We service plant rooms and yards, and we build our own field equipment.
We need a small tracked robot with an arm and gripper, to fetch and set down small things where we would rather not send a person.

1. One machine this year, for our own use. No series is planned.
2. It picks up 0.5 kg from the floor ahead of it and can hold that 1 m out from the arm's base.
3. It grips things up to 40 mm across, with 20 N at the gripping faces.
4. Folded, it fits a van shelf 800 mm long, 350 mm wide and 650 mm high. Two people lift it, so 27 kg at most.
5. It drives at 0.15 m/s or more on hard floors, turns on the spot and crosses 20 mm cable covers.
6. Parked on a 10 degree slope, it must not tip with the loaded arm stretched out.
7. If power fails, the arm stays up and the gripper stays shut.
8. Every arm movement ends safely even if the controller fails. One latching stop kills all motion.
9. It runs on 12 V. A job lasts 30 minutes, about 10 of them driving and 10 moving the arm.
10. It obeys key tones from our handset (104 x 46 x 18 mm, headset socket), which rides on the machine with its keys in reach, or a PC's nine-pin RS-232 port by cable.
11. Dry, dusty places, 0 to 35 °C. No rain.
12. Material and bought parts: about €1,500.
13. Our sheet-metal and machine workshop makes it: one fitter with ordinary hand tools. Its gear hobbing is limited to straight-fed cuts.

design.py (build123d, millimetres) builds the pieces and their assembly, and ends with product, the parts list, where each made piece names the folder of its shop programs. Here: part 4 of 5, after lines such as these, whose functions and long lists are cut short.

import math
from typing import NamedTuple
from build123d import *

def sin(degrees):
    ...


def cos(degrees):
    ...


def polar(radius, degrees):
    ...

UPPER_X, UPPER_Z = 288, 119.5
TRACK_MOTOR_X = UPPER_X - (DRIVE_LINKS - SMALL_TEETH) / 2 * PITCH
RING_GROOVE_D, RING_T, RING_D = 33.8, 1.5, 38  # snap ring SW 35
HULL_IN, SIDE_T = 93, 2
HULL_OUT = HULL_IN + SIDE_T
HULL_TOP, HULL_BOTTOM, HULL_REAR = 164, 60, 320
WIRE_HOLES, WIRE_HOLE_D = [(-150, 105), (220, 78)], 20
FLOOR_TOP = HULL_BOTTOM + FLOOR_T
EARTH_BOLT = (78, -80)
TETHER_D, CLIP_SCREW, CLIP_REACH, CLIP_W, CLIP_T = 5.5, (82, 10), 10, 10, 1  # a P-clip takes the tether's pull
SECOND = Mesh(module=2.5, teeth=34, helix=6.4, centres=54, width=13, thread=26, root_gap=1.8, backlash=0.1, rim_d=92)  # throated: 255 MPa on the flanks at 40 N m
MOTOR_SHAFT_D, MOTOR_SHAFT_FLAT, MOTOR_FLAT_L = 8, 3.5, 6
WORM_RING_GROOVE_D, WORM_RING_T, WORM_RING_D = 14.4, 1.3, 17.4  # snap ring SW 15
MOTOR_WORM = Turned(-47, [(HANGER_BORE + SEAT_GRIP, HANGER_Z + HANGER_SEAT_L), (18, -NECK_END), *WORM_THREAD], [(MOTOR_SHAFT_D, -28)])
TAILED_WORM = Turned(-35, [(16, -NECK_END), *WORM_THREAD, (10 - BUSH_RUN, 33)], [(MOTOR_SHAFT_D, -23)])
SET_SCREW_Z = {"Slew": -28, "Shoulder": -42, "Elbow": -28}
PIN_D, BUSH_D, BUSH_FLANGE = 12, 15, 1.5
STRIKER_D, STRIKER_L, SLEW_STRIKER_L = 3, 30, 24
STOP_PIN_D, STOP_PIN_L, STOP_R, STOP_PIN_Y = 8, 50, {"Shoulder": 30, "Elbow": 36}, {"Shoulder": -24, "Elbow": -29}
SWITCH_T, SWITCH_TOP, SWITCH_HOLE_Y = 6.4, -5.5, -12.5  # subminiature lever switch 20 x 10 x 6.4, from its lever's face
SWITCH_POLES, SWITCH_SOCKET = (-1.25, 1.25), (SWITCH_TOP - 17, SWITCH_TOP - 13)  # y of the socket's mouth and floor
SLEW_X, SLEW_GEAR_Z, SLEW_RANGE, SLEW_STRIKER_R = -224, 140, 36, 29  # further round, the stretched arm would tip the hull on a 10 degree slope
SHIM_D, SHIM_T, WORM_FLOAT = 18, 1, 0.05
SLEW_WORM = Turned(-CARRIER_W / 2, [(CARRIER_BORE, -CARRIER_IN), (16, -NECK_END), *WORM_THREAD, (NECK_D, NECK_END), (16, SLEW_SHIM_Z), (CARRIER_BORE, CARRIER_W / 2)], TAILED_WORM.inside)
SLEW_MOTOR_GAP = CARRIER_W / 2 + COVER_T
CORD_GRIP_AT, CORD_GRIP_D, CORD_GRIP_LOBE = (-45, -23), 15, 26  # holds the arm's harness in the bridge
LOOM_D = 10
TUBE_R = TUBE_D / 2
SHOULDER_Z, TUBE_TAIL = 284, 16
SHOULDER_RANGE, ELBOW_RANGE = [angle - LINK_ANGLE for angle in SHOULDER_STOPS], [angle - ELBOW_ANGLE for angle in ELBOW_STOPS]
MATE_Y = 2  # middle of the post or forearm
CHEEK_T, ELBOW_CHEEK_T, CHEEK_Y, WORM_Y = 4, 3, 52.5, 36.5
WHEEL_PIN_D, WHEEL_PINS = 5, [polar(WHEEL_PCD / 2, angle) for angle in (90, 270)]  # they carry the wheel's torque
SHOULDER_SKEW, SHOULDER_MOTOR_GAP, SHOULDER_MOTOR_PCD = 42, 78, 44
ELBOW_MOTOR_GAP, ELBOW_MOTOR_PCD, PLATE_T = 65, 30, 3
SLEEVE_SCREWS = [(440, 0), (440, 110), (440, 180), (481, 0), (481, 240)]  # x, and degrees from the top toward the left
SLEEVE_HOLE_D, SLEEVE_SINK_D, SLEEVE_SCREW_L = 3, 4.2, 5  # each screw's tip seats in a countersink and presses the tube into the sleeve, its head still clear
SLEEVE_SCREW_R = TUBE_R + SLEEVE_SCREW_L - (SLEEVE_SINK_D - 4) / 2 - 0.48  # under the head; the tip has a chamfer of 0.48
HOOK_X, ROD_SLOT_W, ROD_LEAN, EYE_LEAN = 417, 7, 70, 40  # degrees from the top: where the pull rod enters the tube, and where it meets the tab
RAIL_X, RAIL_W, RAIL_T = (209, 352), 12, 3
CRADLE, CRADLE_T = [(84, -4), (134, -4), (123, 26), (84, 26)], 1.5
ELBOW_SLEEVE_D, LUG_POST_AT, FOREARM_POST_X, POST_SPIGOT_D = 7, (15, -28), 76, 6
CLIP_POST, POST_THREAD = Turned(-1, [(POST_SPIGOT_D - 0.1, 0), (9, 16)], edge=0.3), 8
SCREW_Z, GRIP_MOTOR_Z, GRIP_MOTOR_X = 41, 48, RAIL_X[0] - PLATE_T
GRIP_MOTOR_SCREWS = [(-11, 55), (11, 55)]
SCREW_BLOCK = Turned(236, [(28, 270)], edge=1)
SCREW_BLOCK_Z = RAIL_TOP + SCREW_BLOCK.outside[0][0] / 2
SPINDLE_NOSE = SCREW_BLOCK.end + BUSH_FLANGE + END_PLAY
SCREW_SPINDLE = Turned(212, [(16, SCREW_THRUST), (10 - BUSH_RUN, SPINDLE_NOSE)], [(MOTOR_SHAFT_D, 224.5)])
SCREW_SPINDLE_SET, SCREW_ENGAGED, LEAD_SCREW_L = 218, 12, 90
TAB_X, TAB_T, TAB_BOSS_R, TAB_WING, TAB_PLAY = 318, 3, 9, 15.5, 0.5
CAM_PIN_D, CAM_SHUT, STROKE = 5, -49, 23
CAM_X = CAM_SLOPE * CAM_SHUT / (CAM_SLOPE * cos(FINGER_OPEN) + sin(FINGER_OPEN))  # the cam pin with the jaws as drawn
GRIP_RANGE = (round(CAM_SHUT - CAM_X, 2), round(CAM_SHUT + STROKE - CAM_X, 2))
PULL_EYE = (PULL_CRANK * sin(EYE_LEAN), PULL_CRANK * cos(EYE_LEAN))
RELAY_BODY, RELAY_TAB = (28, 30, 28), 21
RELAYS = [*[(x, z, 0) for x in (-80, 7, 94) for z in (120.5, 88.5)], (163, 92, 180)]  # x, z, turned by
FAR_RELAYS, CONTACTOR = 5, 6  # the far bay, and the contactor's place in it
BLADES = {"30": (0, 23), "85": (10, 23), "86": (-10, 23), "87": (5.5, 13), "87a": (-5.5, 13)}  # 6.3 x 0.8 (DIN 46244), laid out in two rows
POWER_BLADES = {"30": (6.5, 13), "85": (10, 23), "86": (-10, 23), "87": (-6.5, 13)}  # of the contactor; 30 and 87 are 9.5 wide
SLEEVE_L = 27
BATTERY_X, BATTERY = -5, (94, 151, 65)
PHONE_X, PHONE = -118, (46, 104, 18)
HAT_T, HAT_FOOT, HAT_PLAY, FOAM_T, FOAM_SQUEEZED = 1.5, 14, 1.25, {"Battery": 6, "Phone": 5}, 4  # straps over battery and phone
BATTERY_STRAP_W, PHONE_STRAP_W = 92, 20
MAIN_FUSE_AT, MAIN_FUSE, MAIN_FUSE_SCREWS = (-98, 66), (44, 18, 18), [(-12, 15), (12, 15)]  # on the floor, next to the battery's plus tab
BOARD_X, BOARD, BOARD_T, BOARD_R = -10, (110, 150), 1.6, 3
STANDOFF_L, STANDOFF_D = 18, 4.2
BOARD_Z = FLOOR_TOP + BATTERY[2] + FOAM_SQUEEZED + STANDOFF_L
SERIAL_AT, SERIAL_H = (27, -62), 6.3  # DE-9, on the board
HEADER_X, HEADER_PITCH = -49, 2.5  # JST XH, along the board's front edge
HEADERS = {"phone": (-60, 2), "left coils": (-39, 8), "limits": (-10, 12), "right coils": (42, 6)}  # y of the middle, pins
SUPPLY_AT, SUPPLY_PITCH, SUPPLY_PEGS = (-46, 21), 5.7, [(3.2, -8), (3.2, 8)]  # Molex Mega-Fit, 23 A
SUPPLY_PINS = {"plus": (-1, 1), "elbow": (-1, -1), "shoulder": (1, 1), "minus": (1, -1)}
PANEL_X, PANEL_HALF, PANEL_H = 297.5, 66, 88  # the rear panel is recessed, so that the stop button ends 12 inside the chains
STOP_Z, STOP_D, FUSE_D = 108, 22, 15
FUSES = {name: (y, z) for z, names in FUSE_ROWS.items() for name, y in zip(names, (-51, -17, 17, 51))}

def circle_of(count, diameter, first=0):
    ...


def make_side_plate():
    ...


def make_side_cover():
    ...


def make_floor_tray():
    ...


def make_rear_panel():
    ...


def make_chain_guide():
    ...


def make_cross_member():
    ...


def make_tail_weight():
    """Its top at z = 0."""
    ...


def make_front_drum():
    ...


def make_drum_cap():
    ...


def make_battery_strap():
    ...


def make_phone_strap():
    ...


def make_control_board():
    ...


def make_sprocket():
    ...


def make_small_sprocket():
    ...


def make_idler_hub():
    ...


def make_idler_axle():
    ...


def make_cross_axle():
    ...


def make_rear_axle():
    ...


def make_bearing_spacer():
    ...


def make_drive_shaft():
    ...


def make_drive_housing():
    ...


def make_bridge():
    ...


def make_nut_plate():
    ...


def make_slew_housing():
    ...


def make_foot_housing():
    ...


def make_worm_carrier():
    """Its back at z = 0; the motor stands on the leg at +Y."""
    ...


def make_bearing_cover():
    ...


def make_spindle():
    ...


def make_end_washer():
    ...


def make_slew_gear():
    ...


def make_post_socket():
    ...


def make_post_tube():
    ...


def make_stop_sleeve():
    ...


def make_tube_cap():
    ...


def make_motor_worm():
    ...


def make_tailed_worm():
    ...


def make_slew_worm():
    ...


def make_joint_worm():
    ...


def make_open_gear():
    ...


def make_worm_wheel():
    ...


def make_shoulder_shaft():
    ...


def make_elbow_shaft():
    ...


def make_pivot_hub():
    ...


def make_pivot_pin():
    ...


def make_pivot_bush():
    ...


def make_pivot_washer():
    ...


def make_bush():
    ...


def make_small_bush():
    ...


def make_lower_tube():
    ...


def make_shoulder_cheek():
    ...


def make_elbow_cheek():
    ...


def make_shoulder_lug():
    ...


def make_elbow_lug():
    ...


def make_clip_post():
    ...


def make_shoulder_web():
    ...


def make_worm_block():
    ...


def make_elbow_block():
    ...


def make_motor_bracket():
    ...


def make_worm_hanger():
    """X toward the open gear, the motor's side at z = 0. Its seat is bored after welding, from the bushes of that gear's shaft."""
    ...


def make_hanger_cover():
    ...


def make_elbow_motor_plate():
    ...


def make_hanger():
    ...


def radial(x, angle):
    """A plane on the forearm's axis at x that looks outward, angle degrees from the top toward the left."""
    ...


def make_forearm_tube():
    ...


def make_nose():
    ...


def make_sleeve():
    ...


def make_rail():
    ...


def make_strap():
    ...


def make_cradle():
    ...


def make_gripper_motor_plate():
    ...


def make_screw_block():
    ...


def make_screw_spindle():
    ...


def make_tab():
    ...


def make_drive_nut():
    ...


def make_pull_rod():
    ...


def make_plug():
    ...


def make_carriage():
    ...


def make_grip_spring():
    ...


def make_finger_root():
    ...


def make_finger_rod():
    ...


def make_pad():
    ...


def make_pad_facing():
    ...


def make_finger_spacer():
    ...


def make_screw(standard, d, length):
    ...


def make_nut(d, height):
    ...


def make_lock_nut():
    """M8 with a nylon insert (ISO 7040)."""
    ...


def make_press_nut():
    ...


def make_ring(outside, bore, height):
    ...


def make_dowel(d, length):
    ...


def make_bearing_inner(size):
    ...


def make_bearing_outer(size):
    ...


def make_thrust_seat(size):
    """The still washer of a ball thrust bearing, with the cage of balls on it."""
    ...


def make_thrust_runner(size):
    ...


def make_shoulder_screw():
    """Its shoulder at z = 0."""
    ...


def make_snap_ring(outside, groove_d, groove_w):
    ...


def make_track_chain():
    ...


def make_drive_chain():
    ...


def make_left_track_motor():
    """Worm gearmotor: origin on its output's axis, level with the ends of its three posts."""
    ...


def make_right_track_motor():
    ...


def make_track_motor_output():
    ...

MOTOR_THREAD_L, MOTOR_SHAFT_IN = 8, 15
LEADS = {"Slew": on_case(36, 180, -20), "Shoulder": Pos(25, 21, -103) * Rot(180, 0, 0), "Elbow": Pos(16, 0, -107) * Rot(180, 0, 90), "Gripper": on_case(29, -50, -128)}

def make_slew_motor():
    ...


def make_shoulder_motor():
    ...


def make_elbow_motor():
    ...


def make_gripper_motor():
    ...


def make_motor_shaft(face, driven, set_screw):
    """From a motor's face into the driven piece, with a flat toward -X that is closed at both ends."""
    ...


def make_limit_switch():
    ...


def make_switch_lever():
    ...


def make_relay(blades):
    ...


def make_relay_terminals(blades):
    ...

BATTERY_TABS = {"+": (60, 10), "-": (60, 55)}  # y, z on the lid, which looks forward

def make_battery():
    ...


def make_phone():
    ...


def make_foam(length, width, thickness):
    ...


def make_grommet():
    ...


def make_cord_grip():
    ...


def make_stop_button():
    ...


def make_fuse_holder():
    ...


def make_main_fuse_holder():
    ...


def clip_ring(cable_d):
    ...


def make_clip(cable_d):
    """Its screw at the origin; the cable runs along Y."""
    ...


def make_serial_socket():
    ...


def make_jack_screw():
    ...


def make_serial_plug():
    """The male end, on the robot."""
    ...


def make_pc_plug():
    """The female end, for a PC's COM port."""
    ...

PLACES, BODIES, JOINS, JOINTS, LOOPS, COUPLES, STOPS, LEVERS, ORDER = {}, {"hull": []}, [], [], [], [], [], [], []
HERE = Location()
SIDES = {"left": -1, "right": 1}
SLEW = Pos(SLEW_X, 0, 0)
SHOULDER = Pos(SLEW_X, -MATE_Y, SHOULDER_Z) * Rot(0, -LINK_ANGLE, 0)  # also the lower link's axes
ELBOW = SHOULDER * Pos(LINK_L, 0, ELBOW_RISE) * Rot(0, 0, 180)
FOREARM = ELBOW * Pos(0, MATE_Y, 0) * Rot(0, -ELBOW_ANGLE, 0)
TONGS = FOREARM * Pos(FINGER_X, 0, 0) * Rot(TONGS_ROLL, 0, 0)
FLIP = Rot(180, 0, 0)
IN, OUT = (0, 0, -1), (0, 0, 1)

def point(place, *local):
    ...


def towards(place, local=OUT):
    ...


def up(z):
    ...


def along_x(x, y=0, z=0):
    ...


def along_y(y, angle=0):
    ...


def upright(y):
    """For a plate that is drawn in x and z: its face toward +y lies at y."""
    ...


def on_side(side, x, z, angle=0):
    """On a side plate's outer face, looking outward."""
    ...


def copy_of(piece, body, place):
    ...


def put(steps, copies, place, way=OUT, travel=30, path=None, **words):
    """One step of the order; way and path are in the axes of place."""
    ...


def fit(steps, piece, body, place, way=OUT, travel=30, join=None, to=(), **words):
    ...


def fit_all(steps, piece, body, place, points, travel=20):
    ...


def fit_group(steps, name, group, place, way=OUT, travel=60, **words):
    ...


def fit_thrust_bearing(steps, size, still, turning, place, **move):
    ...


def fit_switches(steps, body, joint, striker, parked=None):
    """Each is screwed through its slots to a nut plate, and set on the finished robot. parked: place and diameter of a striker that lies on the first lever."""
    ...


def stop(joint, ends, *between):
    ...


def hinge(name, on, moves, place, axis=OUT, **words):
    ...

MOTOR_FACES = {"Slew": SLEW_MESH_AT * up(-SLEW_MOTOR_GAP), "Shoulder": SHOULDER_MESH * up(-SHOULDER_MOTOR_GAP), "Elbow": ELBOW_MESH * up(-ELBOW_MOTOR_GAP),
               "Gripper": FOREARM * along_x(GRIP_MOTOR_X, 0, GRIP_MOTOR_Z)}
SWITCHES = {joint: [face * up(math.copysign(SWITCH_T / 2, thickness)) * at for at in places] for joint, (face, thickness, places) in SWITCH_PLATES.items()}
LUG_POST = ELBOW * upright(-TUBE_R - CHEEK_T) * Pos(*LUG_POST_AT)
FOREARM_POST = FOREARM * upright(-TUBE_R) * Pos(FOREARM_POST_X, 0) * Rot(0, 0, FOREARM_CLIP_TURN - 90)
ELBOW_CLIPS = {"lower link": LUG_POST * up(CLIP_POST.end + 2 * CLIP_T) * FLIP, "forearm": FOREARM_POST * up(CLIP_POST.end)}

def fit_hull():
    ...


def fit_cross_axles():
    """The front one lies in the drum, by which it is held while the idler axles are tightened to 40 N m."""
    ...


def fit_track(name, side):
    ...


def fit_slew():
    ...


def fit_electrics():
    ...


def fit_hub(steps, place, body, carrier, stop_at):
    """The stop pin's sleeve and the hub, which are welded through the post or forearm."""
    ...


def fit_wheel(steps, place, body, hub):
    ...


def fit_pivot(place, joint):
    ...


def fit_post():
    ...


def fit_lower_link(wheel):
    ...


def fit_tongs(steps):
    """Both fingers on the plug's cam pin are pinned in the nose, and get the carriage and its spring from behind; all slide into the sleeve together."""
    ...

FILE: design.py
def fit_forearm():
    steps, body, screw = [], "forearm", "lead screw"
    axis = lambda x: FOREARM * along_x(x, 0, SCREW_Z)
    arm = fit(steps, "Forearm tube", body, FOREARM)
    fit(steps, "Tube cap", body, FOREARM * along_x(-TUBE_TAIL) * FLIP, travel=10, join="weld", to=arm)
    stop_at = FOREARM * Pos(STOP_R["Elbow"], 0)
    hub, sleeve = fit_hub(steps, ELBOW, body, arm, stop_at)
    fit(steps, "Clip post", body, FOREARM_POST, travel=10, join="weld", to=arm)
    rail = fit(steps, "Rail", body, FOREARM * up(TUBE_R), join="weld", to=arm)
    fit(steps, "Strap", body, FOREARM, IN, 40, join="weld", to=arm)
    for side in SIDES.values():
        fit(steps, "Cradle", body, FOREARM * upright(side * TUBE_R + CRADLE_T * (side > 0)), (0, 0, -side), join="weld", to=arm)
    fit(steps, "Gripper motor plate", body, FOREARM * along_x(GRIP_MOTOR_X), (0, 1, 0), join="weld", to=arm)
    block = fit(steps, "Screw block", body, FOREARM * along_x(0, 0, SCREW_BLOCK_Z), (0, 1, 0), join="weld", to=rail)
    wheel = fit_wheel(steps, ELBOW, body, hub)
    pin = fit(steps, "Dowel 8x50", body, stop_at * along_y(STOP_PIN_Y["Elbow"] - MATE_Y), IN, 55, join="press", to=sleeve)
    for seat in (axis(SCREW_BLOCK.end), axis(SCREW_BLOCK.start) * FLIP):
        fit(steps, "Small bush", body, seat, travel=10, join="press", to=block)
    fit_thrust_bearing(steps, "F10-18M", body, screw, axis(SCREW_BLOCK.start - BUSH_FLANGE) * FLIP, way=(0, -1, 0))
    fit(steps, "Screw spindle", screw, axis(0), IN, 70)
    motor = [copy_of("Gripper motor", body, MOTOR_FACES["Gripper"]), copy_of("Gripper motor shaft", screw, axis(GRIP_MOTOR_X))]
    put(steps, motor, FOREARM, path=[(-21, 0, 0), (0, 0, 60)])
    fit_all(steps, "Screw M4x8", body, FOREARM * along_x(RAIL_X[0]), GRIP_MOTOR_SCREWS, 12)
    fit(steps, "Set screw M4x4", screw, axis(SCREW_SPINDLE_SET) * Pos(-MOTOR_SHAFT_FLAT - 4, 0) * Rot(0, -90, 0), travel=8)

    fit(steps, "Sleeve", body, FOREARM * along_x(0), travel=50)
    fit_tongs(steps)
    for x, angle in SLEEVE_SCREWS:
        fit(steps, "Screw M4x5", body, FOREARM * radial(x, angle).location * up(SLEEVE_SCREW_R), travel=10)
    crank = FOREARM * Plane(origin=(0, 0, 0), x_dir=(1, 0, 0), z_dir=(0, -cos(ROD_LEAN), sin(ROD_LEAN))).location
    pull = fit(steps, "Pull rod", "slider", crank, (0, 1, 0))  # hooked into the carriage through the tube's slot
    fit(steps, "Thin nut M6", "slider", FOREARM * along_x(TAB_X + TAB_T, *PULL_EYE), IN, 20)
    brazed = []
    tab = fit(brazed, "Tab", "slider", FOREARM * along_x(TAB_X))
    nut = fit(brazed, "Drive nut", "slider", axis(TAB_X), join="solder", to=tab)  # silver brazed with a torch
    fit_group(steps, "tab", brazed, FOREARM, path=[(-14, 0, 0), (0, 0, 40)])
    fit(steps, "Thin nut M6", "slider", FOREARM * along_x(TAB_X, *PULL_EYE) * FLIP, travel=15)
    fit(steps, "Washer M6", screw, axis(SPINDLE_NOSE), travel=10)
    fit(steps, "Thin nut M6", screw, axis(SPINDLE_NOSE + 1.6), travel=10)
    rod = fit(steps, "Lead screw", screw, axis(SPINDLE_NOSE - SCREW_ENGAGED + LEAD_SCREW_L), travel=100)
    fit_switches(steps, body, "Gripper", tab)
    fit_group(ORDER, body, steps, ELBOW, path=[(-10, 0, 1), (0, 0, 120)])
    fit_pivot(ELBOW, "Elbow")
    fit_switches(ORDER, "lower link", "Elbow", pin, (PLACES["Dowel 8x50"][-1], STOP_PIN_D))
    hinge("elbow", "lower link", body, ELBOW, (0, -1, 0), range=ELBOW_RANGE)
    stop("elbow", ELBOW_RANGE, pin, "Elbow lug-1")
    turns = [round(-360 * v, 1) for v in GRIP_RANGE[::-1]]
    hinge(screw, body, screw, axis(SPINDLE_NOSE), range=turns)
    slide = {"type": "slide", "at": point(TONGS, CAM_X, 0, 0), "axis": towards(FOREARM, (1, 0, 0))}
    JOINTS.append({"name": "gripper", "on": body, "moves": "slider", **slide, "range": GRIP_RANGE})
    JOINTS.append({"name": "give", "on": "slider", "moves": "plug", **slide, "range": [0, STROKE], "after": {screw: turns[1]}})
    stop("gripper", GRIP_RANGE[:1], "Pad facing-1", "Pad facing-2")  # from here on only the spring gives, up to the slot's end
    stop("gripper", GRIP_RANGE[1:], pull, arm)
    COUPLES.append({"follows": "gripper", "drive": screw, "ratio": -1 / 360, "between": [nut, rod]})
    return wheel, {"joint": screw, "by": motor, "rated": 0.15, "peak": 0.45, "speed": 3000}


def fit_arm():
    shoulder_wheel = fit_post()
    worms, drives = fit_lower_link(shoulder_wheel)
    elbow_wheel, gripper = fit_forearm()
    for joint, worm, wheel, way in zip(("shoulder", "elbow"), worms, (shoulder_wheel, elbow_wheel), (1, -1)):
        COUPLES.append({"follows": f"{joint} worm", "drive": joint, "ratio": way * SECOND.teeth, "between": [worm, wheel]})
    return [*drives, gripper]


# ---------------------------------------------------------------- wiring

FEED_D, MAIN_D, MOTOR_WIRE_D, SIGNAL_D = 3.6, 2.8, 2.3, 1.5  # 4, 2.5, 1.5 and 0.35 mm2
BEND = 3.4  # radius of a bend, in diameters of the wire
FRONT_GROMMET, REAR_GROMMET = WIRE_HOLES
GROMMET_WAYS = {FRONT_GROMMET: [(0, 0), *circle_of(6, 6, 180), *circle_of(10, 11.6)], REAR_GROMMET: circle_of(8, 11.2, -45)}
CHANNEL_Z, TOP_LANE, LINK_LANE, BOTTOM_LANE = 138, 140, 147, 62  # under the board; over and under the relays
SLEEVE_END = -RELAY_BODY[0] / 2 - SLEEVE_L
# The relays that run each motor forward and back: (side, number in RELAYS)
BRIDGES = {"shoulder": [(-1, 0), (-1, 1)], "elbow": [(-1, 2), (-1, 3)], "left track": [(-1, 4), (-1, 5)], "right track": [(-1, 6), (1, 4)],
           "slew": [(1, 0), (1, 1)], "gripper": [(1, 2), (1, 3)]}
COLOURS = {"black": "#1b1c1f", "grey": "#7d8286", "white": "#c4c0ae", "red": "#b0302c", "pink": "#b87a78", "orange": "#a8683c", "yellow": "#b8a23a", "green": "#22896c", "blue": "#27508f"}
LIMIT_COLOURS = ("yellow", "white", "black")  # both ends of an axis, and their common lead
CABLES, TAKEN = [], {}


def via(body, place, *points, shift=(0, 0, 0)):
    return [(body, (place * Pos(Vector(p) + Vector(shift))).position) for p in points]


def fixed(*points, shift=(0, 0, 0)):
    return via("hull", HERE, *points, shift=shift)


def laid(d, corners):
    """Points with headings along straight runs, and a bend at each corner."""
    legs = [b - a for (_, a), (_, b) in zip(corners, corners[1:])]
    wanted = [0, *(BEND * d * math.tan(math.radians(a.get_angle(b) / 2)) for a, b in zip(legs, legs[1:])), 0]
    through = [(*corners[0], legs[0])]
    for k, (body, corner) in enumerate(corners[1:-1], 1):
        back = wanted[k] * min(1, legs[k - 1].length / (wanted[k - 1] + wanted[k]), legs[k].length / (wanted[k] + wanted[k + 1]))
        for way, leg in ((-1, legs[k - 1]), (1, legs[k])):
            through.append((body, corner + leg.normalized() * way * back, leg))
    return [*through, (*corners[-1], legs[-1])]


def hung(points):
    """Points with headings along a wire that hangs in free curves."""
    legs = [(b - a).normalized() for (_, a), (_, b) in zip(points, points[1:])]
    return [(*at, before + after) for at, before, after in zip(points, [legs[0], *legs], [*legs, legs[-1]])]


def cable(d, colour, *stretches):
    through = [step for stretch in stretches for step in stretch]
    through = [step for step, after in zip(through, through[1:]) if (after[1] - step[1]).length > 1.5] + through[-1:]
    CABLES.append({"d": d, "finish": f"{COLOURS[colour]} plastic", "through": [[body, [round(v, 2) for v in at], [round(v, 4) for v in heading.normalized()]] for body, at, heading in through]})


def wire_along(d, colour, *corners):
    cable(d, colour, laid(d, [corner for stretch in corners for corner in stretch]))


def next_free(kind):
    TAKEN[kind] = TAKEN.get(kind, -1) + 1
    return TAKEN[kind]


def header_pin(name, pin):
    y, count = HEADERS[name]
    return Vector(BOARD_X + HEADER_X, y + (pin - (count + 1) / 2) * HEADER_PITCH, BOARD_Z + BOARD_T)


def off_header(name, pin, rise=24, reach=26):
    """Up from a header's pin, and forward over the board's edge."""
    return fixed((0, 0, 0), (0, 0, rise), (-reach, 0, rise), shift=header_pin(name, pin))


def off_supply(name, rise, reach):
    x, y = (middle + way * SUPPLY_PITCH / 2 for middle, way in zip(SUPPLY_AT, SUPPLY_PINS[name]))
    return fixed((0, 0, 0), (0, 0, rise), (-reach, 0, rise), shift=(BOARD_X + x, y, BOARD_Z + BOARD_T))


def off_relay(side, number, blade, reach):
    """The end of a blade's sleeve, and a corner so far before it."""
    at = (POWER_BLADES if (side, number) == (1, CONTACTOR) else BLADES)[blade]
    return via("hull", on_side(side, *RELAYS[number]), (SLEEVE_END, *at), (SLEEVE_END - reach, *at))


def off_fuse(circuit, pole, reach):
    """Pole -1 lies on the bus, pole 1 feeds the circuit."""
    y, z = FUSES[circuit]
    return fixed((0, 0, 0), (-reach, 0, 0), shift=(PANEL_X - 37.5, y, z + 3 * pole * (1 if z < STOP_Z else -1)))


def off_stop(pole, reach):
    return fixed((0, 0, 0), (-reach, 0, 0), shift=(PANEL_X - 39.5, 5 * pole, STOP_Z))

def off_battery(pole, reach):
    y, z = BATTERY_TABS[pole]
    return fixed((0, 0, 0), (-reach, 0, 0), shift=(BATTERY_X - BATTERY[0] / 2 - 6, y, FLOOR_TOP + z))


def lane(side, z=TOP_LANE):
    """The y and z of the next free way along a bay."""
    k = next_free((side, z))
    return side * (HULL_OUT + 9 + 2.9 * (k % 8)), z + 3 * (k // 8)


def into_hull(side, number, blade, d, grommet=FRONT_GROMMET, depth=18):
    """From a relay's blade along its bay and through a grommet."""
    k = next_free((side, grommet))
    x, z = (a + b for a, b in zip(grommet, GROMMET_WAYS[grommet][k]))
    end, corner = off_relay(side, number, blade, BEND * d + 2 + 3 * (number % 2))
    if RELAYS[number][2] and grommet == REAR_GROMMET:
        bay = [end, *fixed((x, end[1].Y, end[1].Z)) * (abs(end[1].Z - z) > 6 * d), *fixed((x, end[1].Y, z))]
    elif abs(corner[1].X - x) < 40:
        bay = [end, *fixed((x, end[1].Y, end[1].Z) if abs(end[1].Z - z) > 2 * BEND * d else corner[1], (x, end[1].Y, z))]
    else:
        y, level = lane(side)
        bay = [end, corner, *fixed((corner[1].X, y, level), (x, y, level), (x, y, z))]
    return [*bay, *fixed((x, side * (HULL_IN - depth - 0.7 * k), z))]


def chain_blades(side, numbers, blade, d, colour):
    """One blade of these relays, joined from each to the next."""
    for a, b in zip(numbers, numbers[1:]):
        first, second = (off_relay(side, number, blade, BEND * d + 1 + 3 * list(BLADES).index(blade)) for number in (a, b))
        way = []
        if RELAYS[a][0] != RELAYS[b][0]:
            y, z = lane(side, LINK_LANE if RELAYS[a][1] > 100 else BOTTOM_LANE)
            way = fixed((first[1][1].X, y, z), (second[1][1].X, y, z))
        wire_along(d, colour, first, way, second[::-1])


def wire_supply():
    rear = lambda blade, d: into_hull(1, CONTACTOR, blade, d, REAR_GROMMET, 24)
    fuse_x, fuse_y, fuse_z = MAIN_FUSE_AT[0] - MAIN_FUSE[0] / 2, MAIN_FUSE_AT[1], FLOOR_TOP + MAIN_FUSE[2] / 2
    wire_along(FEED_D, "red", off_battery("+", BATTERY_X - BATTERY[0] / 2 - 6 - fuse_x - MAIN_FUSE[0]))
    fused = fixed((fuse_x, fuse_y, fuse_z), (fuse_x - 15, fuse_y, fuse_z), (fuse_x - 10, 36, 100), (-84, 4, CHANNEL_Z), (150, 4, CHANNEL_Z), (196, 12, 98))
    wire_along(FEED_D, "red", fused, rear("30", FEED_D)[::-1])
    wire_along(FEED_D, "red", into_hull(1, CONTACTOR, "87", FEED_D, REAR_GROMMET, 41), off_fuse("right track", -1, 20)[::-1])
    for a, b in (("right track", "left track"), ("left track", "shoulder"), ("shoulder", "elbow"), ("slew", "gripper"), ("control", "charging")):
        wire_along(MAIN_D, "red", off_fuse(a, -1, 12), off_fuse(b, -1, 12)[::-1])
    wire_along(MOTOR_WIRE_D, "red", off_fuse("left track", -1, 22), off_fuse("gripper", -1, 22)[::-1])
    wire_along(MOTOR_WIRE_D, "red", rear("30", MOTOR_WIRE_D), fixed((226, 10, 110)), off_fuse("control", -1, 30)[::-1])
    wire_along(MOTOR_WIRE_D, "red", off_fuse("control", 1, 12), off_stop(-1, 12)[::-1])
    wire_along(SIGNAL_D, "red", rear("86", SIGNAL_D), off_stop(1, 22)[::-1])
    wire_along(MOTOR_WIRE_D, "red", off_supply("plus", 22, 20), fixed((-79, -2, CHANNEL_Z), (200, -2, CHANNEL_Z)), off_stop(1, 30)[::-1])
    wire_along(MAIN_D, "black", off_supply("minus", 26, 36), off_battery("-", 26)[::-1])
    wire_along(MAIN_D, "black", off_battery("-", 16), fixed((-74, 10, CHANNEL_Z), (76, 10, CHANNEL_Z), (76, -10, 155), (EARTH_BOLT[0], EARTH_BOLT[1] + 5.5, 160)))
    for circuit, relays in BRIDGES.items():
        (side, first), (other, second) = relays
        for bay, number in relays[:1 + (side != other)]:
            way = into_hull(bay, number, "87", MOTOR_WIRE_D, REAR_GROMMET, 30)
            wire_along(MOTOR_WIRE_D, "yellow", way, fixed((236, way[-1][1].Y * 0.8, 100)), off_fuse(circuit, 1, 16)[::-1])
        if side == other:
            chain_blades(side, (first, second), "87", MOTOR_WIRE_D, "yellow")
    for k, circuit in enumerate(("shoulder", "elbow")):
        (side, first), (_, second) = BRIDGES[circuit]
        chain_blades(side, (first, second), "87a", MOTOR_WIRE_D, "black")
        way, rise = into_hull(side, first, "87a", MOTOR_WIRE_D), off_supply(circuit, 29 - 4 * k, 50 - 10 * k)
        wire_along(MOTOR_WIRE_D, "black", way, fixed((rise[-1][1].X - 4, rise[-1][1].Y - 20, 112)), rise[::-1])
    for side, returns, coils in ((-1, (4, 5, 6), (0, 1, 3, 2, 4, 5, 6)), (1, (0, 1, 3, 2, 4), (0, 1, 3, 2, 4))):
        wire_along(MAIN_D, "black", into_hull(side, returns[0], "87a", MAIN_D), off_battery("-", 32 + 4 * side)[::-1])
        chain_blades(side, returns, "87a", MAIN_D, "black")
        chain_blades(side, coils, "86", SIGNAL_D, "grey")
    start, end = off_relay(1, CONTACTOR, "85", 8), off_relay(1, 4, "87a", 20)
    y, z = lane(1, LINK_LANE)
    wire_along(SIGNAL_D, "black", start, fixed((start[1][1].X, y, z), (end[1][1].X, y, z)), end[::-1])
    to_plus = [*off_fuse("charging", 1, 12), *fixed((240, -12, 128), (200, -8, CHANNEL_Z), (-74, -8, CHANNEL_Z))]
    for start, colour, way in ((to_plus, "orange", 1), (off_battery("-", 44), "white", -1)):
        tail = [(-92 + 5 * way, 30, 148), (-101 + 4 * way, 30, 171), (CHARGING_PLUG * Pos(1.5 * way, 0, -10)).position, (CHARGING_PLUG * Pos(1.5 * way, 0, 0)).position]
        wire_along(MOTOR_WIRE_D, colour, start, fixed(*tail))
    wire_along(8, "grey", via("hull", CHARGING_PLUG, (0, 0, 0), (0, 0, 22)))


def wire_board():
    colours = ("blue", "yellow", "grey")
    for side, name in ((-1, "left coils"), (1, "right coils")):
        count = HEADERS[name][1]
        for pin in range(1, count + 1):
            bay = into_hull(side, pin - 1, "85", SIGNAL_D) if pin < count else into_hull(side, 0, "86", SIGNAL_D)
            rise = off_header(name, pin, 15 + 3 * (pin % 4), 20 + pin)
            wire_along(SIGNAL_D, colours[pin % 3] if pin < count else "red", rise, fixed((rise[-1][1].X - 8, rise[-1][1].Y, bay[-1][1].Z)), bay[::-1])
    jack = Vector(PHONE_X + 16, -PHONE[1] / 2, FLOOR_TOP + PHONE[2] / 2)
    for pin, colour in ((1, "white"), (2, "black")):
        rise = off_header("phone", pin, 14, 12)
        wire_along(SIGNAL_D, colour, rise, fixed((-70, rise[-1][1].Y, 90), (-68, -68 - 2 * pin, 86)), fixed((0, -16 - 2 * pin, 0), (0, 0, 0), shift=jack + Vector(2 * pin - 3, 0, 0)))


def off_switches(joint, body):
    """For each end of an axis its switch's own pole and its common one, each with a corner before it."""
    return [[via(body, at, (x, SWITCH_SOCKET[1], 0), (x, SWITCH_SOCKET[0] - 7, 0)) for x in SWITCH_POLES] for at in SWITCHES[joint]]


def off_motor(joint, body, pole, reach=16):
    """A pole of a motor's socket, and a corner before it."""
    return via(body, MOTOR_FACES[joint] * LEADS[joint], (4.4 * pole - 2.2, 0, 0), (4.4 * pole - 2.2, 0, reach))


def wire_hull_motors():
    for name, side in SIDES.items():
        for k, (bay, number) in enumerate(BRIDGES[f"{name} track"]):
            x, y, z = TRACK_MOTOR_X - 4 + 8 * k, side * (19 - 3 * k), UPPER_Z + 16 - 3 + 6 * k
            wire_along(MOTOR_WIRE_D, ("pink", "blue")[k], into_hull(bay, number, "30", MOTOR_WIRE_D, REAR_GROMMET, 46), fixed((195, y, 92), (150, y, z), (x, y, z), (x, side * (HULL_IN - 66), z)))
    for k, (bay, number) in enumerate(BRIDGES["slew"]):
        wire_along(MOTOR_WIRE_D, ("red", "green")[k], into_hull(bay, number, "30", MOTOR_WIRE_D), fixed((-122, -20, 112 + 3 * k)), off_motor("Slew", "hull", k, 21)[::-1])
    near, far = sorted(off_switches("Slew", "hull"), key=lambda switch: switch[0][0][1].Y)
    behind_spindle = lambda k: via("hull", SLEW, (2 * k, -50 - 2 * k, 153), (16 + 2 * k, -34, 151), (16 + 2 * k, 48 + 2 * k, 151))
    wire_along(SIGNAL_D, "black", near[1], behind_spindle(0), far[1][::-1])
    for pin, lead in enumerate(([*near[0], *behind_spindle(1)], far[0], far[1]), 1):
        rise = off_header("limits", pin, 14 + 2 * pin, 44)
        wire_along(SIGNAL_D, LIMIT_COLOURS[pin - 1], rise, fixed((-135, 48 + 2 * pin, 151)), via("hull", SLEW, (10, 48 + 2 * pin, 151)) * (pin > 1), lead[::-1])


# The arm's harness rises through the cord grip, runs in a sleeve along the deck and loops over the shoulder motor.
# From the grip to the first tape it is all slack for slew and shoulder; its points there are given to the nearest link
GRIPPED = (SLEW_X + CORD_GRIP_AT[0], CORD_GRIP_AT[1])
BOW = [(-190, -50, 88), (-228, -56, 96), (-249, -46, 122), (-263, -30, 145), (*GRIPPED, 156), (*GRIPPED, 161)]
LOOM = [(*GRIPPED, 168), (-271, -27, 181), (-281, -44, 191), (-293, -66, 187), (-296, -88, 176), (-286, -108, 172), (-268, -124, 179)]
SIDE_LOOM, SIDE_LOOM_D = [(-255, -140, 184), (-225, -151, 194), (-194, -139, 206), (-178, -126, 223)], 6
LOOPS_OVER_MOTOR = {
    "signals": [(-266, -146, 208), (-271, -149, 232), (-276, -139, 255), (-281, -120, 277), (-276, -100, 296), (-256, -78, 301), (-232, -54, 299)],
    "gripper": [(-256, -148, 194), (-251, -160, 212), (-248, -165, 232), (-260, -156, 251), (-275, -132, 267), (-281, -108, 284), (-266, -84, 288), (-238, -56, 290)],
    "elbow": [*SIDE_LOOM, (-179, -122, 246), (-196, -120, 270), (-214, -102, 285), (-230, -78, 295), (-226, -52, 296)],
}
SHOULDER_LEADS = [(4, -36, -128), (-2, -10, -136), (6, 18, -136), (18, 29, -126), (25, 23, -112)]  # about the motor's face; their loop is the slack for slew and shoulder
BUNDLE_AT, BUNDLE_R = (-16.8, -16.8), 4.6  # y, z beside the lower tube
BUNDLE = [(14, -33, 19), (42, -30, 20), (66, -32, 6), (88, -27, -10), (104, *BUNDLE_AT), (330, *BUNDLE_AT), (386, -23, -17), (404, *BUNDLE_AT), (430, *BUNDLE_AT)]
# The fifteen wires side by side, in the loom and in the bundle; and in a loop over the motor
STRANDS = {MOTOR_WIRE_D: [polar(3.35, angle) for angle in (0, 42, 111, 153, 222, 264)], SIGNAL_D: [*[polar(3.35, angle) for angle in (76, 187, 298, 326)], *circle_of(5, 2.56)]}
LOOP_STRANDS = {MOTOR_WIRE_D: [(-1.2, 0), (1.2, 0)] * 3, SIGNAL_D: [(0, 0), *circle_of(8, 4)]}
TAPES, TAPE_W = (106, 208, 310, 408), 19  # along the lower tube
FOREARM_TAPE = Pos(145, 0) * Rot(-45, 0, 0)
UNDER_ELBOW = [(50, 16, -52), (26, 15, -54), (11, 8, -55), (5, -6, -56), (5, -16, -55), (5, -30, -49)]  # drawn taut from the last tape to the lug's clip
ELBOW_LOOP = [(3, -37, -3), (6, -37, 11), (14, -37, 22), (28, -37, 30)]  # 108 +-2 of sleeve between the clips' middles: more slack tightens its bend
CONNECTOR_L = 20
CHARGING_PLUG = Pos(-102, 30, 193) * Rot(0, -22, 0)  # outside the sweep of the shoulder motor


def strand(points, offset, across=Vector(1, 0, 0)):
    """One wire of a bundle whose middle runs through the points."""
    beside = []
    for body, at, heading in hung(points):
        heading = heading.normalized()
        across = (across - heading * across.dot(heading)).normalized()
        beside.append((body, at + across * offset[0] + heading.cross(across) * offset[1]))
    return beside


def in_clip(clip, cable_d):
    """The middle of a P-clip's ring."""
    x, z = clip_ring(cable_d)
    return clip * Pos(x, 0, z)


def arm_wire(d, colour, start, loop, *corners, along=len(BUNDLE)):
    """From the corners at its start through the loom, round a loop, along so much of the bundle, and on by its own corners."""
    k = next_free(("harness", d))
    free = [*strand(fixed(*BOW, *LOOM), STRANDS[d][k]), *strand(loop, LOOP_STRANDS[d][k])]
    rest = [*via("lower link", SHOULDER, *BUNDLE[:along], shift=(0, *STRANDS[d][k])), *corners]
    cable(d, colour, laid(d, [*start, free[0]])[:-1], hung([start[-1], *free, rest[0]])[1:-1], laid(d, [free[-1], *rest])[1:])


def from_limits(pin):
    rise = off_header("limits", pin, 12 + 2 * (pin % 3), 34)
    return [*rise, *fixed((-100, rise[-1][1].Y - 10, 96), (-140, -40, 90 + 1.6 * (pin % 3)))]


def wire_arm():
    link, arm = "lower link", "forearm"
    loops = {name: via(link, HERE, *points) for name, points in LOOPS_OVER_MOTOR.items()}
    from_relay = lambda circuit, k: [*(way := into_hull(*BRIDGES[circuit][k], "30", MOTOR_WIRE_D)), *fixed((-160, -30, 86 + 3 * k)) * (way[-1][1].Y > 0)]
    for k, colour in enumerate(("green", "blue")):
        end = via(link, MOTOR_FACES["Shoulder"] * LEADS["Shoulder"], (2.4 * k - 1.2, 0, 4), (2.4 * k - 1.2, 0, 0))
        arm_wire(MOTOR_WIRE_D, colour, from_relay("shoulder", k), via(link, MOTOR_FACES["Shoulder"], *SHOULDER_LEADS), *end, along=0)
    for k, colour in enumerate(("green", "red")):
        arm_wire(MOTOR_WIRE_D, colour, from_relay("elbow", k), loops["elbow"], *via(link, SHOULDER, (236 + 3 * k, *BUNDLE_AT)), *off_motor("Elbow", link, k, 20)[::-1], along=5)
    clipped = lambda body, *along: via(body, in_clip(ELBOW_CLIPS[body], ELBOW_SLEEVE_D), *[(0, y, 0) for y in along])
    crossing = [*via(link, ELBOW, *UNDER_ELBOW), *clipped(link, 6, -6), *via(link, ELBOW, *ELBOW_LOOP[:1]), *via(arm, ELBOW, *ELBOW_LOOP[1:]), *clipped(arm, -6, 9)]
    over_elbow = lambda k: strand(crossing, polar(2.1, 72 * k), Vector(0, 0, 1))
    for k, colour in enumerate(("red", "black")):
        x = 77 + 3 * k
        under = via(arm, FOREARM, (FOREARM_POST_X + 24 + 3 * k, -39, 10), (FOREARM_POST_X + 22 + 3 * k, -28, -16), (68 + 3 * k, -14, -25), (63 + 3 * k, 8, -26), (x + 3, 18, -30), (x + 3, 36, -7))
        arm_wire(MOTOR_WIRE_D, colour, from_relay("gripper", k), loops["gripper"], *over_elbow(k), *under, *off_motor("Gripper", arm, k, 20)[::-1])

    outside = CHEEK_Y + CHEEK_T + SWITCH_T / 2
    beside_lug = -TUBE_R - CHEEK_T - SWITCH_T / 2
    under_tube = [(64, 10, -56), (62, beside_lug, -54)]
    ways = {  # body, axes, length of the bundle, then the corners to the first switch, to the second, and between the two
        "Shoulder": (link, SHOULDER, 4, [(99, -14, -25), (98, outside, -25), (-12, outside, -26), (-19, outside, -43)], [(99, -14, -25), (98, outside, -25), (62, outside, 14)], [(-20, outside, -40), (-14, outside, -23), (30, outside, -23), (56, outside, 12)]),
        "Elbow": (link, ELBOW, len(BUNDLE), [*under_tube, (38, beside_lug, -34)], [*under_tube, (44, beside_lug, -39), (-26, beside_lug, -39)], [(33, beside_lug, -36), (-22, beside_lug, -36)]),
    }
    for (joint, (body, place, along, first, second, link_way)), pin in zip(ways.items(), (4, 7)):
        (own, common), (other, linked) = off_switches(joint, body)
        wire_along(SIGNAL_D, "black", common, via(body, place, *link_way), linked[::-1])
        for k, (corners, lead) in enumerate(((first, own), (second, other), (first, common))):
            arm_wire(SIGNAL_D, LIMIT_COLOURS[k], from_limits(pin + k), loops["signals"], *via(body, place, *corners, shift=(1.7 * k, 0, 0)), *lead[::-1], along=along)
    (own, common), (other, linked) = off_switches("Gripper", arm)
    wire_along(SIGNAL_D, "black", common, [(arm, corner + Vector(towards(FOREARM, (0, -16, 0)))) for _, corner in (common[1], linked[1])], linked[::-1])
    for k, lead in enumerate((own, other, common)):
        along_arm = via(arm, FOREARM, (FOREARM_POST_X + 20, -39, 12), (136, -23.5, 1.5), (172, -23.5, 1.5), (255, -24, 8), *[(364, -28, 8)] * (k == 1), shift=(0, 0, -1.7 * k))
        arm_wire(SIGNAL_D, LIMIT_COLOURS[k], from_limits(10 + k), loops["signals"], *over_elbow(2 + k), *along_arm, *lead[::-1])
    cable(ELBOW_SLEEVE_D, "black", hung(crossing)[3:])
    cable(LOOM_D, "black", hung(fixed(*BOW[-2:], *LOOM)))
    cable(SIDE_LOOM_D, "black", hung([*fixed(*LOOM[-2:]), *loops["elbow"]])[1:len(SIDE_LOOM) + 2])


# The tether is stowed: its slack hangs over the forearm in a hank and its far plug lies in the hull. Both are lifted off before the robot moves
# Each turn: its strand up the near side, where along the forearm it crosses and how high, its strand down the far side
HANK = [
    ([(15, -60, 250), (18, -52, 304), (25, -44, 358), (40, -38, 416)], (232, 56), [(22, 32, 440), (18, 36, 411), (39, 42, 376), (53, 44, 333), (44, 45, 294), (19, 45, 267), (15, 45, 231), (44, 38, 190)]),
    ([(67, -46, 208), (49, -44, 249), (30, -42, 287), (30, -40, 338), (45, -40, 392)], (226, 58), [(36, 36, 437), (46, 48, 377), (56, 54, 310), (42, 56, 268), (12, 54, 254), (0, 52, 224), (12, 50, 190), (44, 30, 174)]),
    ([(74, -14, 178), (82, -44, 206), (76, -44, 245), (65, -44, 297), (67, -44, 352), (76, -42, 421)], (218, 60), [(50, 34, 434), (53, 40, 370), (62, 46, 290), (88, 46, 222), (82, 18, 194), (56, -6, 214), (26, -14, 231), (-11, -18, 218), (-20, -18, 190), (6, -14, 174)]),
    ([(40, -20, 192), (56, -30, 262), (43, -32, 324), (53, -34, 376), (69, -36, 428)], (222, 64), [(64, 36, 430), (70, 42, 350), (72, 50, 260), (60, 44, 194)]),
    ([(28, 2, 172), (-4, -36, 185), (-33, -48, 223), (-33, -52, 270), (-10, -52, 316), (22, -50, 371), (48, -46, 430)], (230, 68), [(76, 40, 425), (90, 46, 340), (100, 50, 250), (106, 34, 192)]),
    ([(104, -4, 176), (98, -34, 200), (97, -36, 240), (90, -34, 298), (93, -36, 360), (102, -40, 422)], (193, 70), [(100, 38, 420), (110, 46, 340), (118, 50, 250), (116, 28, 192)]),
    ([(110, -14, 176), (120, -46, 190), (144, -50, 228), (165, -54, 277), (159, -54, 334), (128, -50, 395), (100, -44, 450)], (215, 74), [(72, 42, 430), (72, 54, 340), (70, 58, 260), (72, 58, 218), (97, 56, 196), (121, 52, 220)]),
    ([(122, 46, 290), (124, 38, 342), (134, 10, 364), (148, -32, 382), (164, -44, 412), (144, -46, 446)], (199, 73), [(70, 46, 440), (74, 52, 375), (100, 50, 332), (148, 48, 317)]),
]
ROUND_STERN = [(230, 50, 291), (309, 56, 227), (352, 50, 168), (366, -10, 150), (338, -78, 165), (269, -95, 170), (186, -95, 173), (126, -96, 172), (90, -94, 171)]
LAST_TURN = ([(74, -72, 175), (90, -52, 183), (117, -54, 200), (137, -58, 236), (118, -60, 267), (76, -58, 298), (62, -54, 350), (68, -48, 420)], (222, 72), [(84, 44, 420), (104, 54, 330), (128, 52, 240)])
SPARE_PLUG = Pos(225, 0, FLOOR_TOP + 8) * Plane(origin=(0, 0, 0), x_dir=(0, 1, 0), z_dir=(-1, 0, 0)).location  # for the PC
PLUG_L = 55


def wire_tether():
    def turn(near, crossing, far):
        x, z = crossing
        return [*via("forearm", HERE, *near), *via("forearm", FOREARM, (x, 28, z - 23), (x, 0, z), (x, -28, z - 23)), *via("forearm", HERE, *far)]

    start = fixed((0, 0, 0), (0, 0, 10), shift=(BOARD_X + SERIAL_AT[0], SERIAL_AT[1], BOARD_Z + BOARD_T + SERIAL_H + PLUG_L))
    clipped = via("hull", in_clip(Pos(*CLIP_SCREW, HULL_TOP), TETHER_D), (-6, 27, 4), (0, 12, 0), (0, 5, 0), (0, -5, 0), (0, -12, 0), (0, -28, 5))
    end = [*fixed((146, 10, 180), (132, 0, 110)), *via("hull", SPARE_PLUG, (0, -10, PLUG_L + 34), (0, 0, PLUG_L + 10), (0, 0, PLUG_L))]
    cable(TETHER_D, "black", hung([*start, *turn(*HANK[0]), *clipped, *[at for one in HANK[1:] for at in turn(*one)], *fixed(*ROUND_STERN), *turn(*LAST_TURN), *end]))


def make_tape():
    """Wound round an arm tube and the wires beside it."""
    span = math.hypot(*BUNDLE_AT)
    toward, spread = math.degrees(math.atan2(*BUNDLE_AT[::-1])), math.degrees(math.acos((TUBE_R - BUNDLE_R) / span))
    with BuildPart() as tape:
        for grow, mode in ((0.4, Mode.ADD), (0, Mode.SUBTRACT)):
            with BuildSketch(Plane.YZ):
                with BuildLine():
                    tube_side = [polar(TUBE_R + grow, toward + a) for a in (spread, 180, -spread)]
                    wire_side = [Vector(BUNDLE_AT) + Vector(polar(BUNDLE_R + grow, toward + a)) for a in (spread, 0, -spread)]
                    ThreePointArc(*tube_side)
                    ThreePointArc(*wire_side)
                    for k in (0, 2):
                        Line(tube_side[k], wire_side[k])
                make_face()
            extrude(amount=TAPE_W, mode=mode)
    return tape.part


def make_connector():
    with BuildPart() as connector:
        with BuildSketch():
            RectangleRounded(10, 10, 1)
        extrude(amount=CONNECTOR_L)
        with BuildSketch():
            RectangleRounded(8.6, 8.6, 1)
        extrude(amount=CONNECTOR_L, mode=Mode.SUBTRACT)
    return connector.part


def fit_wiring():
    wire_supply()
    wire_board()
    wire_hull_motors()
    wire_arm()
    wire_tether()
    for x in TAPES:
        fit(ORDER, "Tape", "lower link", SHOULDER * Pos(x, 0), in_place="wound", join="glue", to="Lower tube-1")
    fit(ORDER, "Tape", "forearm", FOREARM * FOREARM_TAPE, in_place="wound", join="glue", to="Forearm tube-1")
    for (body, clip), post in zip(ELBOW_CLIPS.items(), (LUG_POST, FOREARM_POST)):
        put(ORDER, [copy_of("Harness clip", body, clip)], post)
        fit(ORDER, "Screw M4x8", body, post * up(CLIP_POST.end + 2 * CLIP_T), travel=10)
    fit(ORDER, "PC plug", "hull", SPARE_PLUG, (0, -1, 0), 110, join="rests", to="Floor tray-1")
    for loop, k in (("signals", 4), ("gripper", 1), ("elbow", 6)):
        (_, a, leaving), (_, b, arriving) = hung(via("lower link", HERE, *LOOPS_OVER_MOTOR[loop]))[k:k + 2]
        middle = (a + b) / 2 + (leaving.normalized() - arriving.normalized()) * (b - a).length / 11
        fit(ORDER, "Connector", "lower link", Plane(middle, z_dir=b - a).location * up(-CONNECTOR_L / 2), travel=5)


def placed(piece, shape):
    return [at * shape for at in PLACES[piece]]


def made(name, material, finish, **words):
    return {name: {"folder": name.lower().replace(" ", "_"), "material": material, "finish": finish, **words}}


def thread(male, d, pitch, start, end, at=(0, 0)):
    return {"male": male, "d": d, "pitch": pitch, "from": [*at, start], "to": [*at, end]}


def pose(seconds, tracks, slew, shoulder, elbow, pull):
    return {"move": {"left track": tracks, "right track": tracks, "slew": slew, "shoulder": shoulder, "elbow": elbow, "lead screw": int(-360 * pull)}, "seconds": seconds}


def motor_pieces(joint, name, grams, finish, screws, d, pitch):
    tapped = [thread(False, d, pitch, 0, -MOTOR_THREAD_L, at) for at in screws]
    return {f"{joint} motor": {"bought": name, "material": "steel", "finish": finish, "grams": grams, "threads": tapped},
            f"{joint} motor shaft": {"bought": name, "material": "steel", "finish": "steel"}}


if __name__ == "__main__":
    fit_hull()
    drives = [fit_slew()]
    fit_cross_axles()
    drives += [fit_track(name, side) for name, side in SIDES.items()]
    fit_electrics()
    drives += fit_arm()
    fit_wiring()

    assembly = Compound(children=[
        *placed("Floor tray", make_floor_tray()),  # Floor tray
        *placed("Rear panel", make_rear_panel()),  # Rear panel
        *placed("Side plate", make_side_plate()),  # Side plate
        *placed("Side cover", make_side_cover()),  # Side cover
        *placed("Cross member", make_cross_member()),  # Cross member
        *placed("Chain guide", make_chain_guide()),  # Chain guide
        *placed("Front drum", make_front_drum()),  # Front drum
        *placed("Drum cap", make_drum_cap()),  # Drum cap
        *placed("Idler axle", make_idler_axle()),  # Idler axle
        *placed("Cross axle", make_cross_axle()),  # Cross axle
        *placed("Rear axle", make_rear_axle()),  # Rear axle
        *placed("Tail weight", make_tail_weight()),  # Tail weight
        *placed("Idler hub", make_idler_hub()),  # Idler hub
        *placed("Bearing spacer", make_bearing_spacer()),  # Bearing spacer
        *placed("Sprocket", make_sprocket()),  # Sprocket
        *placed("Drive housing", make_drive_housing()),  # Drive housing
        *placed("Drive shaft", make_drive_shaft()),  # Drive shaft
        *placed("Small sprocket", make_small_sprocket()),  # Small sprocket
        *placed("Bridge", make_bridge()),  # Bridge
        *placed("Nut plate", make_nut_plate()),  # Nut plate
        *placed("Slew housing", make_slew_housing()),  # Slew housing
        *placed("Foot housing", make_foot_housing()),  # Foot housing
        *placed("Worm carrier", make_worm_carrier()),  # Worm carrier
        *placed("Bearing cover", make_bearing_cover()),  # Bearing cover
        *placed("Slew worm", make_slew_worm()),  # Slew worm
        *placed("Spindle", make_spindle()),  # Spindle
        *placed("Slew gear", make_slew_gear()),  # Slew gear
        *placed("End washer", make_end_washer()),  # End washer
        *placed("Battery strap", make_battery_strap()),  # Battery strap
        *placed("Phone strap", make_phone_strap()),  # Phone strap
        *placed("Control board", make_control_board()),  # Control board
        *placed("Post socket", make_post_socket()),  # Post socket
        *placed("Post tube", make_post_tube()),  # Post tube
        *placed("Stop sleeve", make_stop_sleeve()),  # Stop sleeve
        *placed("Tube cap", make_tube_cap()),  # Tube cap
        *placed("Pivot hub", make_pivot_hub()),  # Pivot hub
        *placed("Worm wheel", make_worm_wheel()),  # Worm wheel
        *placed("Pivot bush", make_pivot_bush()),  # Pivot bush
        *placed("Bush", make_bush()),  # Bush
        *placed("Small bush", make_small_bush()),  # Small bush
        *placed("Lower tube", make_lower_tube()),  # Lower tube
        *placed("Shoulder web", make_shoulder_web()),  # Shoulder web
        *placed("Shoulder lug", make_shoulder_lug()),  # Shoulder lug
        *placed("Shoulder cheek", make_shoulder_cheek()),  # Shoulder cheek
        *placed("Elbow lug", make_elbow_lug()),  # Elbow lug
        *placed("Clip post", make_clip_post()),  # Clip post
        *placed("Elbow cheek", make_elbow_cheek()),  # Elbow cheek
        *placed("Worm block", make_worm_block()),  # Worm block
        *placed("Elbow block", make_elbow_block()),  # Elbow block
        *placed("Motor bracket", make_motor_bracket()),  # Motor bracket
        *placed("Worm hanger", make_worm_hanger()),  # Worm hanger
        *placed("Hanger cover", make_hanger_cover()),  # Hanger cover
        *placed("Elbow motor plate", make_elbow_motor_plate()),  # Elbow motor plate
        *placed("Hanger", make_hanger()),  # Hanger
        *placed("Joint worm", make_joint_worm()),  # Joint worm
        *placed("Shoulder shaft", make_shoulder_shaft()),  # Shoulder shaft
        *placed("Elbow shaft", make_elbow_shaft()),  # Elbow shaft
        *placed("Open gear", make_open_gear()),  # Open gear
        *placed("Motor worm", make_motor_worm()),  # Motor worm
        *placed("Tailed worm", make_tailed_worm()),  # Tailed worm
        *placed("Pivot pin", make_pivot_pin()),  # Pivot pin
        *placed("Pivot washer", make_pivot_washer()),  # Pivot washer
        *placed("Forearm tube", make_forearm_tube()),  # Forearm tube
        *placed("Rail", make_rail()),  # Rail
        *placed("Strap", make_strap()),  # Strap
        *placed("Cradle", make_cradle()),  # Cradle
        *placed("Gripper motor plate", make_gripper_motor_plate()),  # Gripper motor plate
        *placed("Screw block", make_screw_block()),  # Screw block
        *placed("Screw spindle", make_screw_spindle()),  # Screw spindle
        *placed("Pull rod", make_pull_rod()),  # Pull rod
        *placed("Tab", make_tab()),  # Tab
        *placed("Drive nut", make_drive_nut()),  # Drive nut
        *placed("Sleeve", make_sleeve()),  # Sleeve
        *placed("Nose", make_nose()),  # Nose
        *placed("Plug", make_plug()),  # Plug
        *placed("Carriage", make_carriage()),  # Carriage
        *placed("Grip spring", make_grip_spring()),  # Grip spring
        *placed("Finger root", make_finger_root()),  # Finger root
        *placed("Finger rod", make_finger_rod()),  # Finger rod
        *placed("Pad", make_pad()),  # Pad
        *placed("Pad facing", make_pad_facing()),  # Pad facing
        *placed("Finger spacer", make_finger_spacer()),  # Finger spacer
        *placed("Track chain", make_track_chain()),  # Track chain
        *placed("Drive chain", make_drive_chain()),  # Drive chain
        *placed("Snap ring", make_snap_ring(RING_D, RING_GROOVE_D, RING_T)),  # Snap ring
        *placed("Worm ring", make_snap_ring(WORM_RING_D, WORM_RING_GROOVE_D, WORM_RING_T)),  # Worm ring
        *placed("Shim rings", make_ring(SHIM_D, PIN_D + 0.1, SHIM_T)),  # Shim rings
        *placed("Left track motor", make_left_track_motor()),  # Left track motor
        *placed("Right track motor", make_right_track_motor()),  # Right track motor
        *placed("Track motor output", make_track_motor_output()),  # Track motor output
        *placed("Slew motor", make_slew_motor()),  # Slew motor
        *placed("Shoulder motor", make_shoulder_motor()),  # Shoulder motor
        *placed("Elbow motor", make_elbow_motor()),  # Elbow motor
        *placed("Gripper motor", make_gripper_motor()),  # Gripper motor
        *placed("Limit switch", make_limit_switch()),  # Limit switch
        *placed("Switch lever", make_switch_lever()),  # Switch lever

        *placed("Relay", make_relay(BLADES)),  # Relay
        *placed("Relay terminals", make_relay_terminals(BLADES)),  # Relay terminals
        *placed("Contactor", make_relay(POWER_BLADES)),  # Contactor
        *placed("Contactor terminals", make_relay_terminals(POWER_BLADES)),  # Contactor terminals
        *placed("Battery", make_battery()),  # Battery
        *placed("Phone", make_phone()),  # Phone
        *placed("Grommet", make_grommet()),  # Grommet
        *placed("Cord grip", make_cord_grip()),  # Cord grip
        *placed("Stop button", make_stop_button()),  # Stop button
        *placed("Fuse holder", make_main_fuse_holder()),  # Fuse holder
        *placed("Branch fuse holder", make_fuse_holder()),  # Branch fuse holder
        *placed("Motor fuse holder", make_fuse_holder()),  # Motor fuse holder
        *placed("Small fuse holder", make_fuse_holder()),  # Small fuse holder
        *placed("Serial socket", make_serial_socket()),  # Serial socket
        *placed("Serial plug", make_serial_plug()),  # Serial plug
        *placed("Jack screw", make_jack_screw()),  # Jack screw
        *placed("PC plug", make_pc_plug()),  # PC plug
        *placed("Tether clip", make_clip(TETHER_D)),  # Tether clip
        *placed("Harness clip", make_clip(ELBOW_SLEEVE_D)),  # Harness clip
        *placed("Connector", make_connector()),  # Connector
        *placed("Tape", make_tape()),  # Tape
        *placed("Slew motor shaft", make_motor_shaft(-SLEW_MOTOR_GAP, SLEW_WORM, SET_SCREW_Z["Slew"])),  # Slew motor shaft
        *placed("Shoulder motor shaft", make_motor_shaft(-SHOULDER_MOTOR_GAP, MOTOR_WORM, SET_SCREW_Z["Shoulder"])),  # Shoulder motor shaft
        *placed("Elbow motor shaft", make_motor_shaft(-ELBOW_MOTOR_GAP, TAILED_WORM, SET_SCREW_Z["Elbow"])),  # Elbow motor shaft
        *placed("Gripper motor shaft", make_motor_shaft(GRIP_MOTOR_X, SCREW_SPINDLE, SCREW_SPINDLE_SET)),  # Gripper motor shaft
        *placed("Battery pad", make_foam(60, 130, FOAM_T["Battery"])),  # Battery pad
        *placed("Phone pad", make_foam(PHONE_STRAP_W, 36, FOAM_T["Phone"])),  # Phone pad
        *placed("Stop button nut", make_nut(STOP_D, 5)),  # Stop button nut
        *placed("Fuse holder nut", make_nut(FUSE_D, 5)),  # Fuse holder nut
        *placed("Bearing 6001 inner", make_bearing_inner("6001")),  # Bearing 6001 inner
        *placed("Bearing 6001 outer", make_bearing_outer("6001")),  # Bearing 6001 outer
        *placed("Bearing 6003 inner", make_bearing_inner("6003")),  # Bearing 6003 inner
        *placed("Bearing 6003 outer", make_bearing_outer("6003")),  # Bearing 6003 outer
        *placed("Bearing 6802 inner", make_bearing_inner("6802")),  # Bearing 6802 inner
        *placed("Bearing 6802 outer", make_bearing_outer("6802")),  # Bearing 6802 outer
        *placed("Bearing 6901 inner", make_bearing_inner("6901")),  # Bearing 6901 inner
        *placed("Bearing 6901 outer", make_bearing_outer("6901")),  # Bearing 6901 outer
        *placed("Bearing F10-18M seat", make_thrust_seat("F10-18M")),  # Bearing F10-18M seat
        *placed("Bearing F10-18M runner", make_thrust_runner("F10-18M")),  # Bearing F10-18M runner
        *placed("Bearing F12-21M seat", make_thrust_seat("F12-21M")),  # Bearing F12-21M seat
        *placed("Bearing F12-21M runner", make_thrust_runner("F12-21M")),  # Bearing F12-21M runner
        *placed("Standoff M3x18", make_ring(STANDOFF_D, 3, STANDOFF_L)),  # Standoff M3x18
        *placed("Lead screw", make_screw("ROD", 6, LEAD_SCREW_L)),  # Lead screw
        *placed("Shoulder screw", make_shoulder_screw()),  # Shoulder screw
        *placed("Spring pin 3x16", make_dowel(3, 16)),  # Spring pin 3x16
        *placed("Spring pin 5x12", make_dowel(WHEEL_PIN_D, 12)),  # Spring pin 5x12
        *placed("Spring pin 5x28", make_dowel(5, 28)),  # Spring pin 5x28
        *placed("Dowel 3x30", make_dowel(STRIKER_D, STRIKER_L)),  # Dowel 3x30
        *placed("Dowel 3x24", make_dowel(STRIKER_D, SLEW_STRIKER_L)),  # Dowel 3x24
        *placed("Dowel 5x32", make_dowel(5, 32)),  # Dowel 5x32
        *placed("Dowel 6x50", make_dowel(6, 50)),  # Dowel 6x50
        *placed("Dowel 8x50", make_dowel(STOP_PIN_D, STOP_PIN_L)),  # Dowel 8x50
        *placed("Screw M2x12", make_screw("ISO7045", 2, 12)),  # Screw M2x12
        *placed("Screw M3x6", make_screw("ISO7045", 3, 6)),  # Screw M3x6
        *placed("Screw M3x8", make_screw("ISO4762", 3, 8)),  # Screw M3x8
        *placed("Screw M3x12", make_screw("ISO4762", 3, 12)),  # Screw M3x12
        *placed("Screw M4x8", make_screw("ISO4762", 4, 8)),  # Screw M4x8
        *placed("Screw M4x10", make_screw("ISO4762", 4, 10)),  # Screw M4x10
        *placed("Screw M4x16", make_screw("ISO4762", 4, 16)),  # Screw M4x16
        *placed("Screw M5x8", make_screw("ISO4762", 5, 8)),  # Screw M5x8
        *placed("Screw M5x12", make_screw("ISO4762", 5, 12)),  # Screw M5x12
        *placed("Screw M4x5", make_screw("ISO7380", 4, SLEEVE_SCREW_L)),  # Screw M4x5
        *placed("Screw M4x6", make_screw("ISO7380", 4, 6)),  # Screw M4x6
        *placed("Screw M6x12", make_screw("ISO7380", 6, 12)),  # Screw M6x12
        *placed("Screw M8x16", make_screw("ISO7380", 8, 16)),  # Screw M8x16
        *placed("Bolt M6x12", make_screw("ISO4017", 6, 12)),  # Bolt M6x12
        *placed("Bolt M8x35", make_screw("ISO4017", 8, 35)),  # Bolt M8x35
        *placed("Set screw M4x4", make_screw("ISO4026", 4, 4)),  # Set screw M4x4
        *placed("Press nut M4", make_press_nut()),  # Press nut M4
        *placed("Lock nut M8", make_lock_nut()),  # Lock nut M8
        *placed("Nut M10", make_nut(10, 8.4)),  # Nut M10
        *placed("Nut M12", make_nut(12, 10.8)),  # Nut M12
        *placed("Thin nut M6", make_nut(6, 3)),  # Thin nut M6
        *placed("Thin nut M8", make_nut(8, 4)),  # Thin nut M8
        *placed("Washer M6", make_ring(12, 6.4, 1.6)),  # Washer M6
        *placed("Washer M8", make_ring(16, 8.4, 1.6)),  # Washer M8
    ])

    S235, S355, ALU, BRONZE, TURNING = "mild steel S235", "structural steel S355", "aluminium 6061-T6", "phosphor bronze", "free-cutting steel 11SMnPb30"
    BLACK, DARK = "#202226 paint", "blackened steel"
    TRACK_MOTOR = "worm gear motor 12 V 50 W, 50 rpm, 5 N m, wiper type, left and right hand"
    SWITCH = "subminiature limit switch with long hinge lever, 3 mm overtravel, and plug socket, SPDT 125 V 5 A"
    CHAIN = "roller chain 1/2 x 1/8 inch, {} links with connecting link"
